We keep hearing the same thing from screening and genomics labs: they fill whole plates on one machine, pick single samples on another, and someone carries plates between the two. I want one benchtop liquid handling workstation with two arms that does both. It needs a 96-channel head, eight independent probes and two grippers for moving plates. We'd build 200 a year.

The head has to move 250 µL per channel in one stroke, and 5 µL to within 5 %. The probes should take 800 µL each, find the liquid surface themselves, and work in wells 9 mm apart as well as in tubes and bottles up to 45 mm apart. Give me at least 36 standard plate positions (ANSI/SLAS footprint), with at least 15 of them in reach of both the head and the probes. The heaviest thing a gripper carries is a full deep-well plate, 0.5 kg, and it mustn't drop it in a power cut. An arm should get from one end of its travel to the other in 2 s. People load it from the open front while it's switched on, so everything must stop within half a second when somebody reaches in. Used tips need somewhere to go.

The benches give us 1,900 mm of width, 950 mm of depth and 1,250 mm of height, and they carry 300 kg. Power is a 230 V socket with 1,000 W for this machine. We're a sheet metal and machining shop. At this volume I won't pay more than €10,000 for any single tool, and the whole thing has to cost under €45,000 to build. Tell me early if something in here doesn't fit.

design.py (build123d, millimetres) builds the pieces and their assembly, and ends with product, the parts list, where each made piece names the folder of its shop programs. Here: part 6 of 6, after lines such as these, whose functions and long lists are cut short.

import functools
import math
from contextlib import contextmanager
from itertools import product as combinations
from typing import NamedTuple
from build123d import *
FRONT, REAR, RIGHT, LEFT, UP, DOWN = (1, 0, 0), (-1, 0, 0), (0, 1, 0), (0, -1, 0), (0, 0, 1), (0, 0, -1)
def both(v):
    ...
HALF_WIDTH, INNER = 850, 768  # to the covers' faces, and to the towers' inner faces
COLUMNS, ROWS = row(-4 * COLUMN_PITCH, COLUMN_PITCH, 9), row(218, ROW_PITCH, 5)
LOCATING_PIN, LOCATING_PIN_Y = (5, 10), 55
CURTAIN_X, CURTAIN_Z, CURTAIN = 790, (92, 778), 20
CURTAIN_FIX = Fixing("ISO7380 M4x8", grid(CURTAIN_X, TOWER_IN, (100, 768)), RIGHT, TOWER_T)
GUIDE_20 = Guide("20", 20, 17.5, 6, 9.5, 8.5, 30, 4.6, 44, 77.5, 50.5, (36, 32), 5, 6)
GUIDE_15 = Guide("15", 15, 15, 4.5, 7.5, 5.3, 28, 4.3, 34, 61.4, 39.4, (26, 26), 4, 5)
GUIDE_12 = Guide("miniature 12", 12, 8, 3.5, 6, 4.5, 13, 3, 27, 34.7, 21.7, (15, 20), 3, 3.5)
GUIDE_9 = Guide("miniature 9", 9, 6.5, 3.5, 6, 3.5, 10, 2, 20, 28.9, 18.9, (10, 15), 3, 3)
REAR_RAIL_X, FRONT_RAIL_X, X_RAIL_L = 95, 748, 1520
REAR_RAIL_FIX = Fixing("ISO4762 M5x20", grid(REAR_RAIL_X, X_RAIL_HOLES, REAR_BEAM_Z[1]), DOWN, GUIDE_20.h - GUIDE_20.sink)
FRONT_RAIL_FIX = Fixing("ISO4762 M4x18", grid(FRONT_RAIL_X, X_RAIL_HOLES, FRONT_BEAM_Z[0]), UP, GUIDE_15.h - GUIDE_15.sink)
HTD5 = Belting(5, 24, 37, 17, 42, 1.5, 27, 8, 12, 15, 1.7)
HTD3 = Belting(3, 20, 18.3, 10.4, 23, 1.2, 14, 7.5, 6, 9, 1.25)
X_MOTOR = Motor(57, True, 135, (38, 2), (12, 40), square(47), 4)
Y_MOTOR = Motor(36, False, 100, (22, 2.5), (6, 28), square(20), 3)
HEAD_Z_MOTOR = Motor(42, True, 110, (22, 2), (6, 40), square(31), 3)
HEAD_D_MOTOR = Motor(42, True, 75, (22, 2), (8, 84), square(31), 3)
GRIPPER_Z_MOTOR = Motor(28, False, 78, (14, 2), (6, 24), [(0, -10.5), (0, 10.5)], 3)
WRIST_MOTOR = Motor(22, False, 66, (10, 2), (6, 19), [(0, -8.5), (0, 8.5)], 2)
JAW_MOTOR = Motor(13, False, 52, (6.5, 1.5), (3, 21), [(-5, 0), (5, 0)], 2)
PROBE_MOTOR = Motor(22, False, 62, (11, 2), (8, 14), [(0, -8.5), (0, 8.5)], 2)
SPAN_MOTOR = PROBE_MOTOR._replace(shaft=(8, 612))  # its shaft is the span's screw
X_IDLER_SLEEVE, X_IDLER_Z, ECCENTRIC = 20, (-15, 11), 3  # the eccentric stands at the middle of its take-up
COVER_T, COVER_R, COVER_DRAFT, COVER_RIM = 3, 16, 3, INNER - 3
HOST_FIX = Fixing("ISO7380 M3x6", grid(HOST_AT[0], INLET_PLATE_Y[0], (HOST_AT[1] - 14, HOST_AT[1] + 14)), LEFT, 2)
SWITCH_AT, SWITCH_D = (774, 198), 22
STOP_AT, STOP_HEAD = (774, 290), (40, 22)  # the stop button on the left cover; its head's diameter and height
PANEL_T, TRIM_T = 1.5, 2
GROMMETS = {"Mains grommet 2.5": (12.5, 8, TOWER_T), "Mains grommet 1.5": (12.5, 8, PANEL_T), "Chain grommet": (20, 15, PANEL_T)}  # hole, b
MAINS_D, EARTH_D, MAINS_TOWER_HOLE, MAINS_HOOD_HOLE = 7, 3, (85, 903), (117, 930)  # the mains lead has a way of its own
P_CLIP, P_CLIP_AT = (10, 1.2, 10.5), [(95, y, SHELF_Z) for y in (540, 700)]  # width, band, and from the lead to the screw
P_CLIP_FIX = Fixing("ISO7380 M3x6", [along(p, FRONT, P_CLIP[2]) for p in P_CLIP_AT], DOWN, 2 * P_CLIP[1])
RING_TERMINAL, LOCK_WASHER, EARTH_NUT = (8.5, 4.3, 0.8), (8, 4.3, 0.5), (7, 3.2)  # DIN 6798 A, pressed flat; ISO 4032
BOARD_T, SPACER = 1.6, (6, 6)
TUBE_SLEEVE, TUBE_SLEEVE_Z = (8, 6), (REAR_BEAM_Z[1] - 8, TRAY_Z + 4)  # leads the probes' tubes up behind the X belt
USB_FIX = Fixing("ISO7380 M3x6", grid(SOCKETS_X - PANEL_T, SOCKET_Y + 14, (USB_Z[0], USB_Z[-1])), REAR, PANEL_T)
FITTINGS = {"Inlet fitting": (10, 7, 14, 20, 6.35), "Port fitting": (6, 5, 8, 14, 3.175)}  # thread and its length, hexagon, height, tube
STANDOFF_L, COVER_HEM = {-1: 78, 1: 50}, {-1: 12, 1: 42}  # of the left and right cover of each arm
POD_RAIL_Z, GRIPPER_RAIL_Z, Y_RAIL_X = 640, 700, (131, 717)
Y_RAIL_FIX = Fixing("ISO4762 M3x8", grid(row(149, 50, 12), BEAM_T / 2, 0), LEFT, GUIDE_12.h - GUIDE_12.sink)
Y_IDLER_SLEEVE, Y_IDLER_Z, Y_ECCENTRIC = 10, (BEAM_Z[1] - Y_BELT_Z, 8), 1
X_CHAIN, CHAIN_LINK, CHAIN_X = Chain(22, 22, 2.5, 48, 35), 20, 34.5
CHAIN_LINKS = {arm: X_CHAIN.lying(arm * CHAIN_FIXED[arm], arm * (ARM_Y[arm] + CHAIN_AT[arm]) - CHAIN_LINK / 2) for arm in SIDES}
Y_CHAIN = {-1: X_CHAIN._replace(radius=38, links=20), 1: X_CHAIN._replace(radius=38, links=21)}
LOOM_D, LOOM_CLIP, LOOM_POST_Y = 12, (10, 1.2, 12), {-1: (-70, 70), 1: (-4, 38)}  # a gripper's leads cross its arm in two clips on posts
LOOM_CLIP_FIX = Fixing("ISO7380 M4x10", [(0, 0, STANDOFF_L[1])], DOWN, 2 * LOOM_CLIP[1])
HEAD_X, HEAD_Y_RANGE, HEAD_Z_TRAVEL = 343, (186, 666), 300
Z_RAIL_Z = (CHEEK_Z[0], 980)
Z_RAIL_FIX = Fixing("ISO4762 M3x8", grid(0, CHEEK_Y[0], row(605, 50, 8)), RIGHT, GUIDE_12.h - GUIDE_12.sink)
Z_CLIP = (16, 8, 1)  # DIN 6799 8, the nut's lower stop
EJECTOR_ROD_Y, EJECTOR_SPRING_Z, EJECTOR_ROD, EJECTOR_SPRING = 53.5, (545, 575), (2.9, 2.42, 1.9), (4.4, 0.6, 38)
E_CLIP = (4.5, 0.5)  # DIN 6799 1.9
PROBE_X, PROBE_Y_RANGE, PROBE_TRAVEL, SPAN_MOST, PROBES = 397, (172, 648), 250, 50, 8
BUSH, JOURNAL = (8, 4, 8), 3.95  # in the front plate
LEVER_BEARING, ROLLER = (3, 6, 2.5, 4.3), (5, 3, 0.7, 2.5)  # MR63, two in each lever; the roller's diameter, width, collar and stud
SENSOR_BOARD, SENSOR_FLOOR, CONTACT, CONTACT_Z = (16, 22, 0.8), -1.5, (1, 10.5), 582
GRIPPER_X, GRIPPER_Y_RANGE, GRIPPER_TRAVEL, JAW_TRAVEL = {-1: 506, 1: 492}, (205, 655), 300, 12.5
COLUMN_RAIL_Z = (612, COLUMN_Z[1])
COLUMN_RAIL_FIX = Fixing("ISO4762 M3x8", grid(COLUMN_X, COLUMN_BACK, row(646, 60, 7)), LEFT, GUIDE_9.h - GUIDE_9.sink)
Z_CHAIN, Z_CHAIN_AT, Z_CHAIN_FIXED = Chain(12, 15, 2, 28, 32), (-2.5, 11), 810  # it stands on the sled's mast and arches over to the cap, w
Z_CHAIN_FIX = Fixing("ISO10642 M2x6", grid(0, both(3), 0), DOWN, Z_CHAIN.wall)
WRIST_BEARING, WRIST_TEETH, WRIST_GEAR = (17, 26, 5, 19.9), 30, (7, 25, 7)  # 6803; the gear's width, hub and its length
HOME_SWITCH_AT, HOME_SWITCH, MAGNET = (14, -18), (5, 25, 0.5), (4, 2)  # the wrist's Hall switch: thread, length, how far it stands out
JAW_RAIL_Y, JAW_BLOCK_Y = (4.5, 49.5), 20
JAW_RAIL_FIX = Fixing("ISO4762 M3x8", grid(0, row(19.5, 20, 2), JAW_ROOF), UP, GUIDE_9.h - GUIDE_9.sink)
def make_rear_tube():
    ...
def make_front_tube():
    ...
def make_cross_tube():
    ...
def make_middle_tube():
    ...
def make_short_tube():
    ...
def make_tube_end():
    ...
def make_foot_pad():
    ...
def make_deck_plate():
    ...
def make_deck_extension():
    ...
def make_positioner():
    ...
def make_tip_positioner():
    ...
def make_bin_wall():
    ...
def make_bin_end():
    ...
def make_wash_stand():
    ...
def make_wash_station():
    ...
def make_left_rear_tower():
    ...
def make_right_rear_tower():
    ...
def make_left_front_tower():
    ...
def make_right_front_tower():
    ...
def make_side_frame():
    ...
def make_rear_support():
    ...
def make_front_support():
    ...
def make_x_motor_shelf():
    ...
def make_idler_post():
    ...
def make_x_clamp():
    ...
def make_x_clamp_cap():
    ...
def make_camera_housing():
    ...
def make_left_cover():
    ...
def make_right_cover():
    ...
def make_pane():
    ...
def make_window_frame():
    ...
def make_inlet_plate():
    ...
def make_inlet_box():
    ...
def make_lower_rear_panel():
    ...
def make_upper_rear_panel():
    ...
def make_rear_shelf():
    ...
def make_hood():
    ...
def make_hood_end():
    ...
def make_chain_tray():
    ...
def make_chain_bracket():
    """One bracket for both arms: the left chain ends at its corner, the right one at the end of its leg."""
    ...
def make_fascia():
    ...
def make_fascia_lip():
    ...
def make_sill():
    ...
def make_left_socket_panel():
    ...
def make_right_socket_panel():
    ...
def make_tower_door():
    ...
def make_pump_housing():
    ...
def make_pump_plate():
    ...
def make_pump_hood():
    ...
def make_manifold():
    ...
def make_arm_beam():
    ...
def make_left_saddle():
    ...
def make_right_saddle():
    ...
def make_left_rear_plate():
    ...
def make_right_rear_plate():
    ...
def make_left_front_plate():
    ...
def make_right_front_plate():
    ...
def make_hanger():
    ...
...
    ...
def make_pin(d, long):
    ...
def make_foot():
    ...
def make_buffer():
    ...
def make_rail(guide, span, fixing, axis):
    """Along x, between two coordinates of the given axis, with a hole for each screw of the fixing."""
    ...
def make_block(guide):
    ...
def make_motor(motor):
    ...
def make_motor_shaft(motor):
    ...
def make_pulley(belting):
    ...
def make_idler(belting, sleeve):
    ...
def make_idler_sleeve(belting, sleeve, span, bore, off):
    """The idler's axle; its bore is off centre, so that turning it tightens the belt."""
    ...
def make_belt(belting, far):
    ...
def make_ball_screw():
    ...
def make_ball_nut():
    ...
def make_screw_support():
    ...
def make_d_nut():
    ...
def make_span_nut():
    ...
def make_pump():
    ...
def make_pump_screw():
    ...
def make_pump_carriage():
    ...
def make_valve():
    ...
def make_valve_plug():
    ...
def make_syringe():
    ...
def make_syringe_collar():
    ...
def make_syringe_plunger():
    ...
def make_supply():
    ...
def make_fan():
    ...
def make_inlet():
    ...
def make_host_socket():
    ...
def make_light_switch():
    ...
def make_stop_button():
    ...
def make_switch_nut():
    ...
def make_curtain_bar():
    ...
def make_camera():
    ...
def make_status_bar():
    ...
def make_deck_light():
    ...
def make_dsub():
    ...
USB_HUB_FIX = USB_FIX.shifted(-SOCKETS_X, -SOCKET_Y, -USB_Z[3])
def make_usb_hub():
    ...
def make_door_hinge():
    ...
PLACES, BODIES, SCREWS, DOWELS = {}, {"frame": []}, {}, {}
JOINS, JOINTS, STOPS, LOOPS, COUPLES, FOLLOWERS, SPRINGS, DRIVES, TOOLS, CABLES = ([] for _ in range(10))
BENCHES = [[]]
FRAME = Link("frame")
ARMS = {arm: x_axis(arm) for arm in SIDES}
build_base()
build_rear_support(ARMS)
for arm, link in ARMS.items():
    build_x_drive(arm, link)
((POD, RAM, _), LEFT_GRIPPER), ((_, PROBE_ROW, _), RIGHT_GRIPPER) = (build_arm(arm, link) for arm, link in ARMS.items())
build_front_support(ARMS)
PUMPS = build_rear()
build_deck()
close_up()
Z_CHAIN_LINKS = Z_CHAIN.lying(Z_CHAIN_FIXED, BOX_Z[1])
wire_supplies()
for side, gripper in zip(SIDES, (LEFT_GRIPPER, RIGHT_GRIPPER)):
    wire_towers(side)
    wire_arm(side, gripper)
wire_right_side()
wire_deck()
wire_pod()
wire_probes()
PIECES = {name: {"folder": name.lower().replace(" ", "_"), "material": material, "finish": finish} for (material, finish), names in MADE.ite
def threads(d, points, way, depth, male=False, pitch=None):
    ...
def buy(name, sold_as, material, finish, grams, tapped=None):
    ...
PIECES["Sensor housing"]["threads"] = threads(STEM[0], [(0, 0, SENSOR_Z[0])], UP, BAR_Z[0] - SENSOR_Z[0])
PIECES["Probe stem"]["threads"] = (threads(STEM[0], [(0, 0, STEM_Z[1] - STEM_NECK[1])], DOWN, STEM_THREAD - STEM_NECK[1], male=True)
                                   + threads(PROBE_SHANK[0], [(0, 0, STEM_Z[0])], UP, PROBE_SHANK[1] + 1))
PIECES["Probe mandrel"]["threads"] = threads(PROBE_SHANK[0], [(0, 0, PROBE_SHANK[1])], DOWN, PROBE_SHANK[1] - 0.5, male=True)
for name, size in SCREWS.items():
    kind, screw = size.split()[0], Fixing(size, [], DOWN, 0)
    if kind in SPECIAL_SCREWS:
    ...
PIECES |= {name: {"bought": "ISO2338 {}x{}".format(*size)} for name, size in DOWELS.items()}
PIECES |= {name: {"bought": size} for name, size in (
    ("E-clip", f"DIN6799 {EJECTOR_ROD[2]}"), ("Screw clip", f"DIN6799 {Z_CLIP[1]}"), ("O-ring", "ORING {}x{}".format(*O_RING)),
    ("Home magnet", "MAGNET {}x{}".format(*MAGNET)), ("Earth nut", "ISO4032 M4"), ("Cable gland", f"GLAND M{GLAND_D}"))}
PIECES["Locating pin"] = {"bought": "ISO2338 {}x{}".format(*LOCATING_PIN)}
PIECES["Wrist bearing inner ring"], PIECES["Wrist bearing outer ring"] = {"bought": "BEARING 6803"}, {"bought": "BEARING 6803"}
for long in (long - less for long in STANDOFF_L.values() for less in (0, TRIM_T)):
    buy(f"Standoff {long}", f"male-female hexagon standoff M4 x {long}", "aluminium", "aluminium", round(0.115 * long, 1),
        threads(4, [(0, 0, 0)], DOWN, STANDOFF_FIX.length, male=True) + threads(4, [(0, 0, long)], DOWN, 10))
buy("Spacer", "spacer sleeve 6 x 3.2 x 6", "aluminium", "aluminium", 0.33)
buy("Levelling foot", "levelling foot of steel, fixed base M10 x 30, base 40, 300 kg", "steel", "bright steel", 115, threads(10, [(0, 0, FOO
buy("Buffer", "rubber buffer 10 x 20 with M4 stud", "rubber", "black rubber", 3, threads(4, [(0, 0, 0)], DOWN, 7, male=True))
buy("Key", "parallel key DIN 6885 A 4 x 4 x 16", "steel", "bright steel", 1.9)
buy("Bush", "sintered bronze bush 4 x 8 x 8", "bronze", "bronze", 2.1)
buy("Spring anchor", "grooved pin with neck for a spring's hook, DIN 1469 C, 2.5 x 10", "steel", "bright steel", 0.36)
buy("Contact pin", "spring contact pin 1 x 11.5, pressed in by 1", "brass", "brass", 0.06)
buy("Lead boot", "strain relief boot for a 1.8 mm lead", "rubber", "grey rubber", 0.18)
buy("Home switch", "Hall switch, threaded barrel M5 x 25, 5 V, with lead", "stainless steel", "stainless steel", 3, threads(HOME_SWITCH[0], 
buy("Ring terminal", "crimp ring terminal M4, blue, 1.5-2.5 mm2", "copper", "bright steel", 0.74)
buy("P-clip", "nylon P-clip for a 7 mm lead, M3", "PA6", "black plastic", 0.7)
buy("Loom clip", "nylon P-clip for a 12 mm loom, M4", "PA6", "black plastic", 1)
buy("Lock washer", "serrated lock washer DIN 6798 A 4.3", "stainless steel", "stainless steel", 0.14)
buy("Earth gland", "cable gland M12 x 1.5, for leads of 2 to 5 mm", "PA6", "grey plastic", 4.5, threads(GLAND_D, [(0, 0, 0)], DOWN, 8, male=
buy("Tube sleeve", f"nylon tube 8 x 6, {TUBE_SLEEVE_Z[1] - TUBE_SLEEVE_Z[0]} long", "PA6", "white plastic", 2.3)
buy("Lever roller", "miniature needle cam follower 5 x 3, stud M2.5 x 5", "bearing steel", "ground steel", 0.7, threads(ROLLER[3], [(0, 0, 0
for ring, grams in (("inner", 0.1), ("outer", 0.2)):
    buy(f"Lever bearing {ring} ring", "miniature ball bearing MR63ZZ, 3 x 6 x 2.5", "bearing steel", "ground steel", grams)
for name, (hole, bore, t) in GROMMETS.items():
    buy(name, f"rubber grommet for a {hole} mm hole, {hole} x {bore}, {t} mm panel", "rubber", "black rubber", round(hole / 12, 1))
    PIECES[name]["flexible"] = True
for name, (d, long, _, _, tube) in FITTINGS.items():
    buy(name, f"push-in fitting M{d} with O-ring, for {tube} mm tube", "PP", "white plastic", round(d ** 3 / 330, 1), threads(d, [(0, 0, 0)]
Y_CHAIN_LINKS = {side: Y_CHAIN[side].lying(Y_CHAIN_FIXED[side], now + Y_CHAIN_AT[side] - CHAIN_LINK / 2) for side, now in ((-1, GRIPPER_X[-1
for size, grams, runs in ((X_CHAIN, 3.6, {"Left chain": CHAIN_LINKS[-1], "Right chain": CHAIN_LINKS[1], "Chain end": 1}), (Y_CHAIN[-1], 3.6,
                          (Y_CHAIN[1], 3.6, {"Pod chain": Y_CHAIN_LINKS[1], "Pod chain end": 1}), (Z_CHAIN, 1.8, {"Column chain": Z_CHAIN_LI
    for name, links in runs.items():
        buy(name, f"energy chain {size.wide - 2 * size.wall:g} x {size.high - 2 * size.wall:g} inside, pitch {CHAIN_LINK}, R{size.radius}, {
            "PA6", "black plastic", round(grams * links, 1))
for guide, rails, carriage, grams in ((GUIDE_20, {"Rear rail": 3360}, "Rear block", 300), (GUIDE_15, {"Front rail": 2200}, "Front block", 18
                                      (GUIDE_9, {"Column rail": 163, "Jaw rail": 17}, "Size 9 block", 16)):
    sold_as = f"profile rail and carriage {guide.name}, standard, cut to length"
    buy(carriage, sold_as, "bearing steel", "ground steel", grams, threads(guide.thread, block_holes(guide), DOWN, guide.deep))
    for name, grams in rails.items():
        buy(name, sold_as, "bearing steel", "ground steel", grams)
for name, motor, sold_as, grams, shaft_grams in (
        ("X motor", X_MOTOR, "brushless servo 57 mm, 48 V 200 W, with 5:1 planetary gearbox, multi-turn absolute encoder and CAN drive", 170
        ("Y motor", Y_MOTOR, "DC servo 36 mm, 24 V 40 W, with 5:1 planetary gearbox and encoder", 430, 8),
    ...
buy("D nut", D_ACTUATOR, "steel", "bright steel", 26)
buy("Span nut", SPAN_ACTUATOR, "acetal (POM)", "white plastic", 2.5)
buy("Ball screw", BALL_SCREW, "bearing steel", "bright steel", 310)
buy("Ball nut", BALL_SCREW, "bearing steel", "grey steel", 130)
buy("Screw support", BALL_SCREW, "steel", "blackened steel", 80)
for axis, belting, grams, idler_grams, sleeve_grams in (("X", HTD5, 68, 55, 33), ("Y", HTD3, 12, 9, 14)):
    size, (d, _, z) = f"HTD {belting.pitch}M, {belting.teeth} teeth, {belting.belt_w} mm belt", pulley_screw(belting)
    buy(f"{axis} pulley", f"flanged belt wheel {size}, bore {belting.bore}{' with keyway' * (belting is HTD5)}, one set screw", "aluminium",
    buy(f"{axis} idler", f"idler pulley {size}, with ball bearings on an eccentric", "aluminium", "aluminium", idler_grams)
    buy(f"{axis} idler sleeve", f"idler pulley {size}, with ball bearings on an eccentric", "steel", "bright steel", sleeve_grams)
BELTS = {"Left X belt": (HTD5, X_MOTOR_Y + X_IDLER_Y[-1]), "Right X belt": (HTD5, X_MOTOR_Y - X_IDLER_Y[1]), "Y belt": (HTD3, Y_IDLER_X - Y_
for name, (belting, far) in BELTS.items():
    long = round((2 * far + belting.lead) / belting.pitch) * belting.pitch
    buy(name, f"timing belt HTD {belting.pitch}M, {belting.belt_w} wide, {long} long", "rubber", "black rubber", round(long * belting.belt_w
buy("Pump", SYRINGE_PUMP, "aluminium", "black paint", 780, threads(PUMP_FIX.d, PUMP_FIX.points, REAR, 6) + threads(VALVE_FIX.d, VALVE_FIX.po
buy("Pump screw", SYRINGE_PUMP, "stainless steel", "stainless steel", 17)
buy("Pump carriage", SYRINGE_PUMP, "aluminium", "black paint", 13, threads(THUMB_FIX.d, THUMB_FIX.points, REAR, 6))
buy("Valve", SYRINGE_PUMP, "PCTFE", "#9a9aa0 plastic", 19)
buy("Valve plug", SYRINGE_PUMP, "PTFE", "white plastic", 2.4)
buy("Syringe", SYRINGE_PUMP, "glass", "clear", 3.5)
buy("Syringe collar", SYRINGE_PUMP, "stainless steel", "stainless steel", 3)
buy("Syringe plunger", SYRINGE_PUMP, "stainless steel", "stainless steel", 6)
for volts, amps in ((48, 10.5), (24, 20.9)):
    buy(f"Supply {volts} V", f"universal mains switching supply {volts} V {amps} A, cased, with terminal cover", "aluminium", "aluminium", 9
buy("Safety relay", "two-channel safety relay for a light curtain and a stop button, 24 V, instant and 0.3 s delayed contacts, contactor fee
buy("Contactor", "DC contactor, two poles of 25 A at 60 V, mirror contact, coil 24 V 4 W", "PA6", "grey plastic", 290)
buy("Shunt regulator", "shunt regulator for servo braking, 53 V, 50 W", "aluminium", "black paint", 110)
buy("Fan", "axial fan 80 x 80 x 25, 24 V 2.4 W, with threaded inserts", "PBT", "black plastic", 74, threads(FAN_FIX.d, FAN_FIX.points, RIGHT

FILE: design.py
buy("Mains inlet", "IEC 60320 C14 inlet with two-pole 10 A breaker switch and filter, 250 V", "PA6", "black plastic", 85)
buy("Host socket", "USB B panel socket", "PVC", "black plastic", 12, threads(HOST_FIX.d, HOST_FIX.points, LEFT, 6))
LIGHT_SWITCH = "latching push switch 22 mm, 24 V 3 A"
buy("Light switch", LIGHT_SWITCH, "stainless steel", "stainless steel", 30, threads(SWITCH_D, [(0, 0, 0)], DOWN, 12, male=True, pitch=1))
buy("Switch nut", LIGHT_SWITCH, "stainless steel", "stainless steel", 4, threads(SWITCH_D, [(0, 0, -COVER_T)], DOWN, 3, pitch=1))
STOP_BUTTON = "emergency stop button 22 mm, latching, 40 mm mushroom head, two normally closed contacts, 30 deep"
buy("Stop button", STOP_BUTTON, "PA6", "red plastic", 40, threads(SWITCH_D, [(0, 0, 0)], DOWN, 12, male=True, pitch=1))
buy("Stop nut", STOP_BUTTON, "PA6", "black plastic", 0.6, threads(SWITCH_D, [(0, 0, -COVER_T)], DOWN, 3, pitch=1))
buy("Light curtain bar", f"safety light curtain bar, type 2, two outputs, 24 V 3 W, {CURTAIN_Z[1] - CURTAIN_Z[0]} long", "aluminium", "black paint", 390, threads(CURTAIN_FIX.d, [(0, 0, z) for _, _, z in CURTAIN_FIX.points], RIGHT, 8))
buy("Camera", "USB camera 16 mm, 5 V 1 W", "aluminium", "black plastic", 9)
buy("Status bar", "self-adhesive RGB LED light bar 24 V 10 W", "PC", "#30343a plastic", 85)
buy("Deck light", "LED light bar 24 V 14 W, 1200 long", "aluminium", "white plastic", 290)
buy("CAN socket", "D-sub DE-9 panel socket", "PBT", "grey steel", 7)
buy("USB hub", "panel USB hub, 7 powered ports in front, 3 and the upstream port underneath, 24 V 10 W", "ABS", "black plastic", 130, threads(USB_FIX.d, USB_HUB_FIX.points, REAR, 6))
buy("Door hinge", "piano hinge 26 x 1.6, 345 long", "aluminium", "aluminium", 55)

SHOW = [
    {"move": {"left x": 107, "head y": ROWS[2] - HEAD_X, "right x": 53, "probe y": -90, "span": 210}, "seconds": 1.2},
    {"move": {"head z": -225, **{f"probe {k + 1} z": -200 + 15 * (k % 2) for k in range(PROBES)}}, "seconds": 1},
    {"move": {"head d": 36, **{f"pump {k + 1}": -3 for k in range(PROBES)}}, "seconds": 1.2},  # 100 microlitres: the 0.76 bore draws 0.1 mL/s at most; full speed is for the supply port
    {"move": {"head z": 0, **{f"probe {k + 1} z": 0 for k in range(PROBES)}, **{f"valve {k + 1}": 120 for k in range(PROBES)}}, "seconds": 0.8},
    {"move": {"left x": 549, "right x": 98, "span": 0, "left gripper y": 25, "left gripper wrist": -90, "right gripper y": 44, "right gripper wrist": 90,
              "left gripper grip": JAW_TRAVEL, "right gripper grip": JAW_TRAVEL}, "seconds": 1.4},
    {"move": {"left gripper z": -140, "right gripper z": -140, "head d": 0}, "seconds": 0.7},
    {"move": {"left gripper grip": 5, "right gripper grip": 5}, "seconds": 0.3},
    {"move": {"left gripper z": 0, "right gripper z": 0}, "seconds": 0.7},
]


def copies(name, piece):
    return [place * piece for place in PLACES[name]]


if __name__ == "__main__":
    assembly = Compound(children=[
        *copies("Rear tube", make_rear_tube()),  # Rear tube
        *copies("Cross tube", make_cross_tube()),  # Cross tube
        *copies("Middle tube", make_middle_tube()),  # Middle tube
        *copies("Short tube", make_short_tube()),  # Short tube
        *copies("Front tube", make_front_tube()),  # Front tube
        *copies("Tube end", make_tube_end()),  # Tube end
        *copies("Foot pad", make_foot_pad()),  # Foot pad
        *copies("Left rear tower", make_left_rear_tower()),  # Left rear tower
        *copies("Left front tower", make_left_front_tower()),  # Left front tower
        *copies("Camera housing", make_camera_housing()),  # Camera housing
        *copies("Right rear tower", make_right_rear_tower()),  # Right rear tower
        *copies("Right front tower", make_right_front_tower()),  # Right front tower
        *copies("Rear support", make_rear_support()),  # Rear support
        *copies("Left saddle", make_left_saddle()),  # Left saddle
        *copies("Right saddle", make_right_saddle()),  # Right saddle
        *copies("X motor shelf", make_x_motor_shelf()),  # X motor shelf
        *copies("X clamp", make_x_clamp()),  # X clamp
        *copies("X clamp cap", make_x_clamp_cap()),  # X clamp cap
        *copies("Idler post", make_idler_post()),  # Idler post
        *copies("Left rear plate", make_left_rear_plate()),  # Left rear plate
        *copies("Arm beam", make_arm_beam()),  # Arm beam
        *copies("Drive board", make_drive_board()),  # Drive board
        *copies("Pod cheek", make_pod_cheek()),  # Pod cheek
        *copies("Cross bar", make_cross_bar()),  # Cross bar
        *copies("Plunger plate", make_plunger_plate()),  # Plunger plate
        *copies("Nut carrier", make_nut_carrier()),  # Nut carrier
        *copies("Motor bridge", make_motor_bridge()),  # Motor bridge
        *copies("Ram plate", make_ram_plate()),  # Ram plate
        *copies("Head frame", make_head_frame()),  # Head frame
        *copies("Cylinder block", make_cylinder_block()),  # Cylinder block
        *copies("Mandrel", make_mandrel()),  # Mandrel
        *copies("Ejector spring", make_ejector_spring()),  # Ejector spring
        *copies("Ejector rod", make_ejector_rod()),  # Ejector rod
        *copies("Head housing", make_head_housing()),  # Head housing
        *copies("Ejector plate", make_ejector_plate()),  # Ejector plate
        *copies("Piston plate", make_piston_plate()),  # Piston plate
        *copies("Piston", make_piston()),  # Piston
        *copies("Yoke", make_yoke()),  # Yoke
        *copies("Pod top", make_pod_top()),  # Pod top
        *copies("Tower plate", make_tower_plate()),  # Tower plate
        *copies("Gripper sled", make_gripper_sled()),  # Gripper sled
        *copies("Gripper column", make_gripper_column()),  # Gripper column
        *copies("Gripper bracket", make_gripper_bracket()),  # Gripper bracket
        *copies("Pinion", make_pinion()),  # Pinion
        *copies("Gripper cap", make_gripper_cap()),  # Gripper cap
        *copies("Wrist base", make_wrist_base()),  # Wrist base
        *copies("Bearing spacer", make_bearing_spacer()),  # Bearing spacer
        *copies("Jaw housing", make_jaw_housing()),  # Jaw housing
        *copies("Wrist shaft", make_wrist_shaft()),  # Wrist shaft
        *copies("Jaw pinion", make_jaw_pinion()),  # Jaw pinion
        *copies("Jaw slider", make_jaw_slider()),  # Jaw slider
        *copies("Jaw spring", make_jaw_spring()),  # Jaw spring
        *copies("Finger", make_finger()),  # Finger
        *copies("Pad holder", make_pad_holder()),  # Pad holder
        *copies("Finger pad", make_finger_pad()),  # Finger pad
        *copies("Wrist gear", make_wrist_gear()),  # Wrist gear
        *copies("Wrist motor plate", make_wrist_motor_plate()),  # Wrist motor plate
        *copies("Gripper shell", make_gripper_shell()),  # Gripper shell
        *copies("Left front plate", make_left_front_plate()),  # Left front plate
        *copies("Hanger", make_hanger()),  # Hanger
        *copies("Y motor shelf", make_y_motor_shelf()),  # Y motor shelf
        *copies("Y clamp", make_y_clamp()),  # Y clamp
        *copies("Y clamp cap", make_y_clamp_cap()),  # Y clamp cap
        *copies("Left arm outer cover", make_left_arm_outer_cover()),  # Left arm outer cover
        *copies("Left arm inner cover", make_left_arm_inner_cover()),  # Left arm inner cover
        *copies("Right rear plate", make_right_rear_plate()),  # Right rear plate
        *copies("Square shaft", make_square_shaft()),  # Square shaft
        *copies("Probe block", make_probe_block()),  # Probe block
        *copies("Probe shoe", make_probe_shoe()),  # Probe shoe
        *copies("Belt bracket", make_belt_bracket()),  # Belt bracket
        *copies("Probe pinion", make_probe_pinion()),  # Probe pinion
        *copies("Probe bar", make_probe_bar()),  # Probe bar
        *copies("Block lid", make_block_lid()),  # Block lid
        *copies("Block tab", make_block_tab()),  # Block tab
        *copies("Sensor housing", make_sensor_housing()),  # Sensor housing
        *copies("Sensor board", make_sensor_board()),  # Sensor board
        *copies("Sensor lid", make_sensor_lid()),  # Sensor lid
        *copies("Probe stem", make_probe_stem()),  # Probe stem
        *copies("Probe mandrel", make_probe_mandrel()),  # Probe mandrel
        *copies("Strip sleeve", make_strip_sleeve()),  # Strip sleeve
        *copies("Strip ear", make_strip_ear()),  # Strip ear
        *copies("Strip rod", make_strip_rod()),  # Strip rod
        *copies("Strip spring", make_strip_spring()),  # Strip spring
        *copies("Span lever", make_span_lever()),  # Span lever
        *copies("Bar guide", make_bar_guide()),  # Bar guide
        *copies("Pinion bush", make_pinion_bush()),  # Pinion bush
        *copies("Gripper tray", make_gripper_tray()),  # Gripper tray
        *copies("Pod tray", make_pod_tray()),  # Pod tray
        *copies("Pod bracket", make_pod_bracket()),  # Pod bracket
        *copies("Chain mast", make_chain_mast()),  # Chain mast
        *copies("Right front plate", make_right_front_plate()),  # Right front plate
        *copies("Right arm inner cover", make_right_arm_inner_cover()),  # Right arm inner cover
        *copies("Right arm outer cover", make_right_arm_outer_cover()),  # Right arm outer cover
        *copies("Lead socket", make_lead_socket()),  # Lead socket
        *copies("Tube guide", make_tube_guide()),  # Tube guide
        *copies("Front support", make_front_support()),  # Front support
        *copies("Left nose", make_left_nose()),  # Left nose
        *copies("Right nose", make_right_nose()),  # Right nose
        *copies("Left socket panel", make_left_socket_panel()),  # Left socket panel
        *copies("Tower door", make_tower_door()),  # Tower door
        *copies("Right socket panel", make_right_socket_panel()),  # Right socket panel
        *copies("Lower rear panel", make_lower_rear_panel()),  # Lower rear panel
        *copies("Pump housing", make_pump_housing()),  # Pump housing
        *copies("Manifold", make_manifold()),  # Manifold
        *copies("Pump plate", make_pump_plate()),  # Pump plate
        *copies("Pump hood", make_pump_hood()),  # Pump hood
        *copies("Rear shelf", make_rear_shelf()),  # Rear shelf
        *copies("Controller board", make_controller_board()),  # Controller board
        *copies("Hood end", make_hood_end()),  # Hood end
        *copies("Upper rear panel", make_upper_rear_panel()),  # Upper rear panel
        *copies("Chain tray", make_chain_tray()),  # Chain tray
        *copies("Chain bracket", make_chain_bracket()),  # Chain bracket
        *copies("Hood", make_hood()),  # Hood
        *copies("Deck plate", make_deck_plate()),  # Deck plate
        *copies("Deck extension", make_deck_extension()),  # Deck extension
        *copies("Wash stand", make_wash_stand()),  # Wash stand
        *copies("Wash station", make_wash_station()),  # Wash station
        *copies("Positioner", make_positioner()),  # Positioner
        *copies("Tip positioner", make_tip_positioner()),  # Tip positioner
        *copies("Bin end", make_bin_end()),  # Bin end
        *copies("Bin wall", make_bin_wall()),  # Bin wall
        *copies("Sill", make_sill()),  # Sill
        *copies("Fascia", make_fascia()),  # Fascia
        *copies("Fascia lip", make_fascia_lip()),  # Fascia lip
        *copies("Side frame", make_side_frame()),  # Side frame
        *copies("Left cover", make_left_cover()),  # Left cover
        *copies("Pane", make_pane()),  # Pane
        *copies("Window frame", make_window_frame()),  # Window frame
        *copies("Inlet plate", make_inlet_plate()),  # Inlet plate
        *copies("Inlet box", make_inlet_box()),  # Inlet box
        *copies("Right cover", make_right_cover()),  # Right cover
        *copies("Levelling foot", make_foot()),  # Levelling foot
        *copies("Light curtain bar", make_curtain_bar()),  # Light curtain bar
        *copies("Camera", make_camera()),  # Camera
        *copies("Deck light", make_deck_light()),  # Deck light
        *copies("Rear rail", make_rail(GUIDE_20, both(X_RAIL_L / 2), REAR_RAIL_FIX, "Y")),  # Rear rail
        *copies("Rear block", make_block(GUIDE_20)),  # Rear block
        *copies("Buffer", make_buffer()),  # Buffer
        *copies("X motor", make_motor(X_MOTOR)),  # X motor
        *copies("X motor shaft", make_motor_shaft(X_MOTOR)),  # X motor shaft
        *copies("X pulley", make_pulley(HTD5)),  # X pulley
        *copies("Key", make_key()),  # Key
        *copies("X idler sleeve", make_idler_sleeve(HTD5, X_IDLER_SLEEVE, X_IDLER_Z, 8.2, ECCENTRIC)),  # X idler sleeve
        *copies("X idler", make_idler(HTD5, X_IDLER_SLEEVE)),  # X idler
        *copies("Left X belt", make_belt(*BELTS["Left X belt"])),  # Left X belt
        *copies("Right X belt", make_belt(*BELTS["Right X belt"])),  # Right X belt
        *copies("Y rail", make_rail(GUIDE_12, Y_RAIL_X, Y_RAIL_FIX, "X")),  # Y rail
        *copies("Spacer", make_ring(SPACER[0], 3.2, SPACER[1])),  # Spacer
        *copies("Size 12 block", make_block(GUIDE_12)),  # Size 12 block
        *copies("Z rail", make_rail(GUIDE_12, Z_RAIL_Z, Z_RAIL_FIX, "Z")),  # Z rail
        *copies("D nut", make_d_nut()),  # D nut
        *copies("D motor", make_motor(HEAD_D_MOTOR)),  # D motor
        *copies("D motor shaft", make_motor_shaft(HEAD_D_MOTOR)),  # D motor shaft
        *copies("E-clip", make_e_clip(E_CLIP[0], EJECTOR_ROD[2], E_CLIP[1])),  # E-clip
        *copies("O-ring", make_o_ring()),  # O-ring
        *copies("Ball nut", make_ball_nut()),  # Ball nut
        *copies("Head Z motor", make_motor(HEAD_Z_MOTOR)),  # Head Z motor
        *copies("Head Z motor shaft", make_motor_shaft(HEAD_Z_MOTOR)),  # Head Z motor shaft
        *copies("Screw support", make_screw_support()),  # Screw support
        *copies("Ball screw", make_ball_screw()),  # Ball screw
        *copies("Screw clip", make_e_clip(*Z_CLIP)),  # Screw clip
        *copies("Y pulley", make_pulley(HTD3)),  # Y pulley
        *copies("Z belt", make_belt(*BELTS["Z belt"])),  # Z belt
        *copies("Size 9 block", make_block(GUIDE_9)),  # Size 9 block
        *copies("Column rail", make_rail(GUIDE_9, COLUMN_RAIL_Z, COLUMN_RAIL_FIX, "Z")),  # Column rail
        *copies("Gripper Z motor", make_motor(GRIPPER_Z_MOTOR)),  # Gripper Z motor
        *copies("Gripper Z motor shaft", make_motor_shaft(GRIPPER_Z_MOTOR)),  # Gripper Z motor shaft
        *copies("Wrist bearing outer ring", make_ring(WRIST_BEARING[1], WRIST_BEARING[3] + 0.04, WRIST_BEARING[2])),  # Wrist bearing outer ring
        *copies("Wrist bearing inner ring", make_ring(WRIST_BEARING[3], WRIST_BEARING[0], WRIST_BEARING[2])),  # Wrist bearing inner ring
        *copies("Jaw motor", make_motor(JAW_MOTOR)),  # Jaw motor
        *copies("Jaw motor shaft", make_motor_shaft(JAW_MOTOR)),  # Jaw motor shaft
        *copies("Jaw rail", make_rail(GUIDE_9, JAW_RAIL_Y, JAW_RAIL_FIX, "Y")),  # Jaw rail
        *copies("Spring anchor", make_spring_anchor()),  # Spring anchor
        *copies("Home magnet", make_rod(*MAGNET)),  # Home magnet
        *copies("Home switch", make_rod(*HOME_SWITCH[:2])),  # Home switch
        *copies("Wrist motor", make_motor(WRIST_MOTOR)),  # Wrist motor
        *copies("Wrist motor shaft", make_motor_shaft(WRIST_MOTOR)),  # Wrist motor shaft
        *copies("Y motor", make_motor(Y_MOTOR)),  # Y motor
        *copies("Y motor shaft", make_motor_shaft(Y_MOTOR)),  # Y motor shaft
        *copies("Y idler sleeve", make_idler_sleeve(HTD3, Y_IDLER_SLEEVE, Y_IDLER_Z, 5.2, Y_ECCENTRIC)),  # Y idler sleeve
        *copies("Y idler", make_idler(HTD3, Y_IDLER_SLEEVE)),  # Y idler
        *copies("Y belt", make_belt(*BELTS["Y belt"])),  # Y belt
        *copies("Standoff 78", make_standoff(STANDOFF_L[-1])),  # Standoff 78
        *copies("Standoff 50", make_standoff(STANDOFF_L[1])),  # Standoff 50
        *copies("Standoff 76", make_standoff(STANDOFF_L[-1] - TRIM_T)),  # Standoff 76
        *copies("Standoff 48", make_standoff(STANDOFF_L[1] - TRIM_T)),  # Standoff 48
        *copies("Probe motor", make_motor(PROBE_MOTOR)),  # Probe motor
        *copies("Probe motor shaft", make_motor_shaft(PROBE_MOTOR)),  # Probe motor shaft
        *copies("Span motor", make_motor(SPAN_MOTOR)),  # Span motor
        *copies("Span motor shaft", make_motor_shaft(SPAN_MOTOR)),  # Span motor shaft
        *copies("Span nut", make_span_nut()),  # Span nut
        *copies("Lever bearing outer ring", make_ring(LEVER_BEARING[1], LEVER_BEARING[3] + 0.04, LEVER_BEARING[2])),  # Lever bearing outer ring
        *copies("Lever bearing inner ring", make_ring(LEVER_BEARING[3], LEVER_BEARING[0], LEVER_BEARING[2])),  # Lever bearing inner ring
        *copies("Lever roller", make_roller()),  # Lever roller
        *copies("Bush", make_ring(*BUSH)),  # Bush
        *copies("Contact pin", make_rod(*CONTACT)),  # Contact pin
        *copies("Lead boot", make_boot()),  # Lead boot
        *copies("Inlet fitting", make_fitting(*FITTINGS["Inlet fitting"])),  # Inlet fitting
        *copies("Port fitting", make_fitting(*FITTINGS["Port fitting"])),  # Port fitting
        *copies("Front rail", make_rail(GUIDE_15, both(X_RAIL_L / 2), FRONT_RAIL_FIX, "Y")),  # Front rail
        *copies("Front block", make_block(GUIDE_15)),  # Front block
        *copies("USB hub", make_usb_hub()),  # USB hub
        *copies("CAN socket", make_dsub()),  # CAN socket
        *copies("Door hinge", make_door_hinge()),  # Door hinge
        *copies("Pump", make_pump()),  # Pump
        *copies("Pump screw", make_pump_screw()),  # Pump screw
        *copies("Pump carriage", make_pump_carriage()),  # Pump carriage
        *copies("Valve plug", make_valve_plug()),  # Valve plug
        *copies("Valve", make_valve()),  # Valve
        *copies("Syringe", make_syringe()),  # Syringe
        *copies("Syringe collar", make_syringe_collar()),  # Syringe collar
        *copies("Syringe plunger", make_syringe_plunger()),  # Syringe plunger
        *copies("Supply 48 V", make_supply()),  # Supply 48 V
        *copies("Supply 24 V", make_supply()),  # Supply 24 V
        *copies("Fan", make_fan()),  # Fan
        *copies("Safety relay", make_switchgear("Safety relay")),  # Safety relay
        *copies("Contactor", make_switchgear("Contactor")),  # Contactor
        *copies("Shunt regulator", make_switchgear("Shunt regulator")),  # Shunt regulator
        *copies("Left chain", make_chain(X_CHAIN, CHAIN_LINKS[-1])),  # Left chain
        *copies("Right chain", make_chain(X_CHAIN, CHAIN_LINKS[1])),  # Right chain
        *copies("Chain end", make_chain(X_CHAIN, 1)),  # Chain end
        *copies("Gripper chain", make_chain(Y_CHAIN[-1], Y_CHAIN_LINKS[-1])),  # Gripper chain
        *copies("Gripper chain end", make_chain(Y_CHAIN[-1], 1)),  # Gripper chain end
        *copies("Pod chain", make_chain(Y_CHAIN[1], Y_CHAIN_LINKS[1])),  # Pod chain
        *copies("Pod chain end", make_chain(Y_CHAIN[1], 1)),  # Pod chain end
        *copies("Column chain", make_chain(Z_CHAIN, Z_CHAIN_LINKS, Z_CHAIN_FIX)),  # Column chain
        *copies("Column chain foot", make_chain_foot()),  # Column chain foot
        *copies("Tube sleeve", make_ring(*TUBE_SLEEVE, TUBE_SLEEVE_Z[1] - TUBE_SLEEVE_Z[0])),  # Tube sleeve
        *copies("Mains grommet 2.5", make_grommet(*GROMMETS["Mains grommet 2.5"])),  # Mains grommet 2.5
        *copies("Mains grommet 1.5", make_grommet(*GROMMETS["Mains grommet 1.5"])),  # Mains grommet 1.5
        *copies("Chain grommet", make_grommet(*GROMMETS["Chain grommet"])),  # Chain grommet
        *copies("P-clip", make_p_clip(P_CLIP, MAINS_D, P_CLIP_FIX)),  # P-clip
        *copies("Loom clip", make_p_clip(LOOM_CLIP, LOOM_D, LOOM_CLIP_FIX)),  # Loom clip
        *copies("Cable gland", make_gland(MAINS_D)),  # Cable gland
        *copies("Earth gland", make_gland(EARTH_D)),  # Earth gland
        *copies("Lock washer", make_ring(*LOCK_WASHER)),  # Lock washer
        *copies("Ring terminal", make_ring_terminal()),  # Ring terminal
        *copies("Earth nut", make_earth_nut()),  # Earth nut
        *copies("Locating pin", make_pin(*LOCATING_PIN)),  # Locating pin
        *copies("Dowel 2x10", make_pin(2, 10)),  # Dowel 2x10
        *copies("Dowel 3x10", make_pin(3, 10)),  # Dowel 3x10
        *copies("Dowel 3x12", make_pin(3, 12)),  # Dowel 3x12
        *copies("Dowel 4x16", make_pin(4, 16)),  # Dowel 4x16
        *copies("Dowel 4x28", make_pin(4, 28)),  # Dowel 4x28
        *copies("Status bar", make_status_bar()),  # Status bar
        *copies("Mains inlet", make_inlet()),  # Mains inlet
        *copies("Host socket", make_host_socket()),  # Host socket
        *copies("Light switch", make_light_switch()),  # Light switch
        *copies("Switch nut", make_switch_nut()),  # Switch nut
        *copies("Stop button", make_stop_button()),  # Stop button
        *copies("Stop nut", make_switch_nut()),  # Stop nut
        *copies("Window screw M4x14", make_screw("Capped M4x14")),  # Window screw M4x14
        *copies("Countersunk screw M2x6", make_screw("ISO10642 M2x6")),  # Countersunk screw M2x6
        *copies("Countersunk screw M2.5x12", make_screw("ISO10642 M2.5x12")),  # Countersunk screw M2.5x12
        *copies("Countersunk screw M3x10", make_screw("ISO10642 M3x10")),  # Countersunk screw M3x10
        *copies("Countersunk screw M3x12", make_screw("ISO10642 M3x12")),  # Countersunk screw M3x12
        *copies("Countersunk screw M3x14", make_screw("ISO10642 M3x14")),  # Countersunk screw M3x14
        *copies("Countersunk screw M6x16", make_screw("ISO10642 M6x16")),  # Countersunk screw M6x16
        *copies("Set screw M2x3", make_screw("ISO4026 M2x3")),  # Set screw M2x3
        *copies("Set screw M3x4", make_screw("ISO4026 M3x4")),  # Set screw M3x4
        *copies("Set screw M4x8", make_screw("ISO4026 M4x8")),  # Set screw M4x8
        *copies("Dog point screw M3x5", make_screw("ISO4028 M3x5")),  # Dog point screw M3x5
        *copies("Cap screw M2x4", make_screw("ISO4762 M2x4")),  # Cap screw M2x4
        *copies("Cap screw M2x8", make_screw("ISO4762 M2x8")),  # Cap screw M2x8
        *copies("Cap screw M2x10", make_screw("ISO4762 M2x10")),  # Cap screw M2x10
        *copies("Cap screw M2.5x8", make_screw("ISO4762 M2.5x8")),  # Cap screw M2.5x8
        *copies("Cap screw M3x5", make_screw("ISO4762 M3x5")),  # Cap screw M3x5
        *copies("Cap screw M3x6", make_screw("ISO4762 M3x6")),  # Cap screw M3x6
        *copies("Cap screw M3x8", make_screw("ISO4762 M3x8")),  # Cap screw M3x8
        *copies("Cap screw M3x10", make_screw("ISO4762 M3x10")),  # Cap screw M3x10
        *copies("Cap screw M3x12", make_screw("ISO4762 M3x12")),  # Cap screw M3x12
        *copies("Cap screw M3x14", make_screw("ISO4762 M3x14")),  # Cap screw M3x14
        *copies("Cap screw M3x16", make_screw("ISO4762 M3x16")),  # Cap screw M3x16
        *copies("Cap screw M3x18", make_screw("ISO4762 M3x18")),  # Cap screw M3x18
        *copies("Cap screw M3x20", make_screw("ISO4762 M3x20")),  # Cap screw M3x20
        *copies("Cap screw M3x25", make_screw("ISO4762 M3x25")),  # Cap screw M3x25

        *copies("Cap screw M3x40", make_screw("ISO4762 M3x40")),  # Cap screw M3x40
        *copies("Cap screw M4x12", make_screw("ISO4762 M4x12")),  # Cap screw M4x12
        *copies("Cap screw M4x14", make_screw("ISO4762 M4x14")),  # Cap screw M4x14
        *copies("Cap screw M4x16", make_screw("ISO4762 M4x16")),  # Cap screw M4x16
        *copies("Cap screw M4x18", make_screw("ISO4762 M4x18")),  # Cap screw M4x18
        *copies("Cap screw M4x20", make_screw("ISO4762 M4x20")),  # Cap screw M4x20
        *copies("Cap screw M5x12", make_screw("ISO4762 M5x12")),  # Cap screw M5x12
        *copies("Cap screw M5x14", make_screw("ISO4762 M5x14")),  # Cap screw M5x14
        *copies("Cap screw M5x16", make_screw("ISO4762 M5x16")),  # Cap screw M5x16
        *copies("Cap screw M5x20", make_screw("ISO4762 M5x20")),  # Cap screw M5x20
        *copies("Cap screw M5x25", make_screw("ISO4762 M5x25")),  # Cap screw M5x25
        *copies("Cap screw M5x40", make_screw("ISO4762 M5x40")),  # Cap screw M5x40
        *copies("Cap screw M8x20", make_screw("ISO4762 M8x20")),  # Cap screw M8x20
        *copies("Cap screw M8x35", make_screw("ISO4762 M8x35")),  # Cap screw M8x35
        *copies("Cap screw M8x80", make_screw("ISO4762 M8x80")),  # Cap screw M8x80
        *copies("Cap screw M10x16", make_screw("ISO4762 M10x16")),  # Cap screw M10x16
        *copies("Button screw M2.5x20", make_screw("ISO7380 M2.5x20")),  # Button screw M2.5x20
        *copies("Button screw M3x3", make_screw("ISO7380 M3x3")),  # Button screw M3x3
        *copies("Button screw M3x4", make_screw("ISO7380 M3x4")),  # Button screw M3x4
        *copies("Button screw M3x5", make_screw("ISO7380 M3x5")),  # Button screw M3x5
        *copies("Button screw M3x6", make_screw("ISO7380 M3x6")),  # Button screw M3x6
        *copies("Button screw M3x8", make_screw("ISO7380 M3x8")),  # Button screw M3x8
        *copies("Button screw M3x10", make_screw("ISO7380 M3x10")),  # Button screw M3x10
        *copies("Button screw M3x12", make_screw("ISO7380 M3x12")),  # Button screw M3x12
        *copies("Button screw M4x5", make_screw("ISO7380 M4x5")),  # Button screw M4x5
        *copies("Button screw M4x6", make_screw("ISO7380 M4x6")),  # Button screw M4x6
        *copies("Button screw M4x8", make_screw("ISO7380 M4x8")),  # Button screw M4x8
        *copies("Button screw M4x10", make_screw("ISO7380 M4x10")),  # Button screw M4x10
        *copies("Button screw M4x16", make_screw("ISO7380 M4x16")),  # Button screw M4x16
        *copies("Button screw M5x10", make_screw("ISO7380 M5x10")),  # Button screw M5x10
        *copies("Jack post M3x6", make_jack_post()),  # Jack post M3x6
        *copies("Deck knob M6x16", make_screw("Knob M6x16")),  # Deck knob M6x16
        *copies("Thumb screw M4x8", make_screw("Thumb M4x8")),  # Thumb screw M4x8
        *copies("Thumb screw M4x12", make_screw("Thumb M4x12")),  # Thumb screw M4x12
    ])
    product = {
        "name": "Dual-arm liquid handling workstation",
        "yearly": 200,
        "pieces": PIECES,
        "bodies": BODIES,
        "joins": JOINS,
        "joints": JOINTS,
        "stops": STOPS,
        "loops": LOOPS,
        "couples": COUPLES,
        "followers": FOLLOWERS,
        "springs": SPRINGS,
        "drives": DRIVES,
        "tools": TOOLS,
        "cables": CABLES,
        "order": BENCHES[0],
        "show": SHOW,
        "spec": {"size": [None, 2 * HALF_WIDTH + STOP_HEAD[1] + 2, 1040], "grams": 255000, "volts": 230, "watts": 1000},
    }
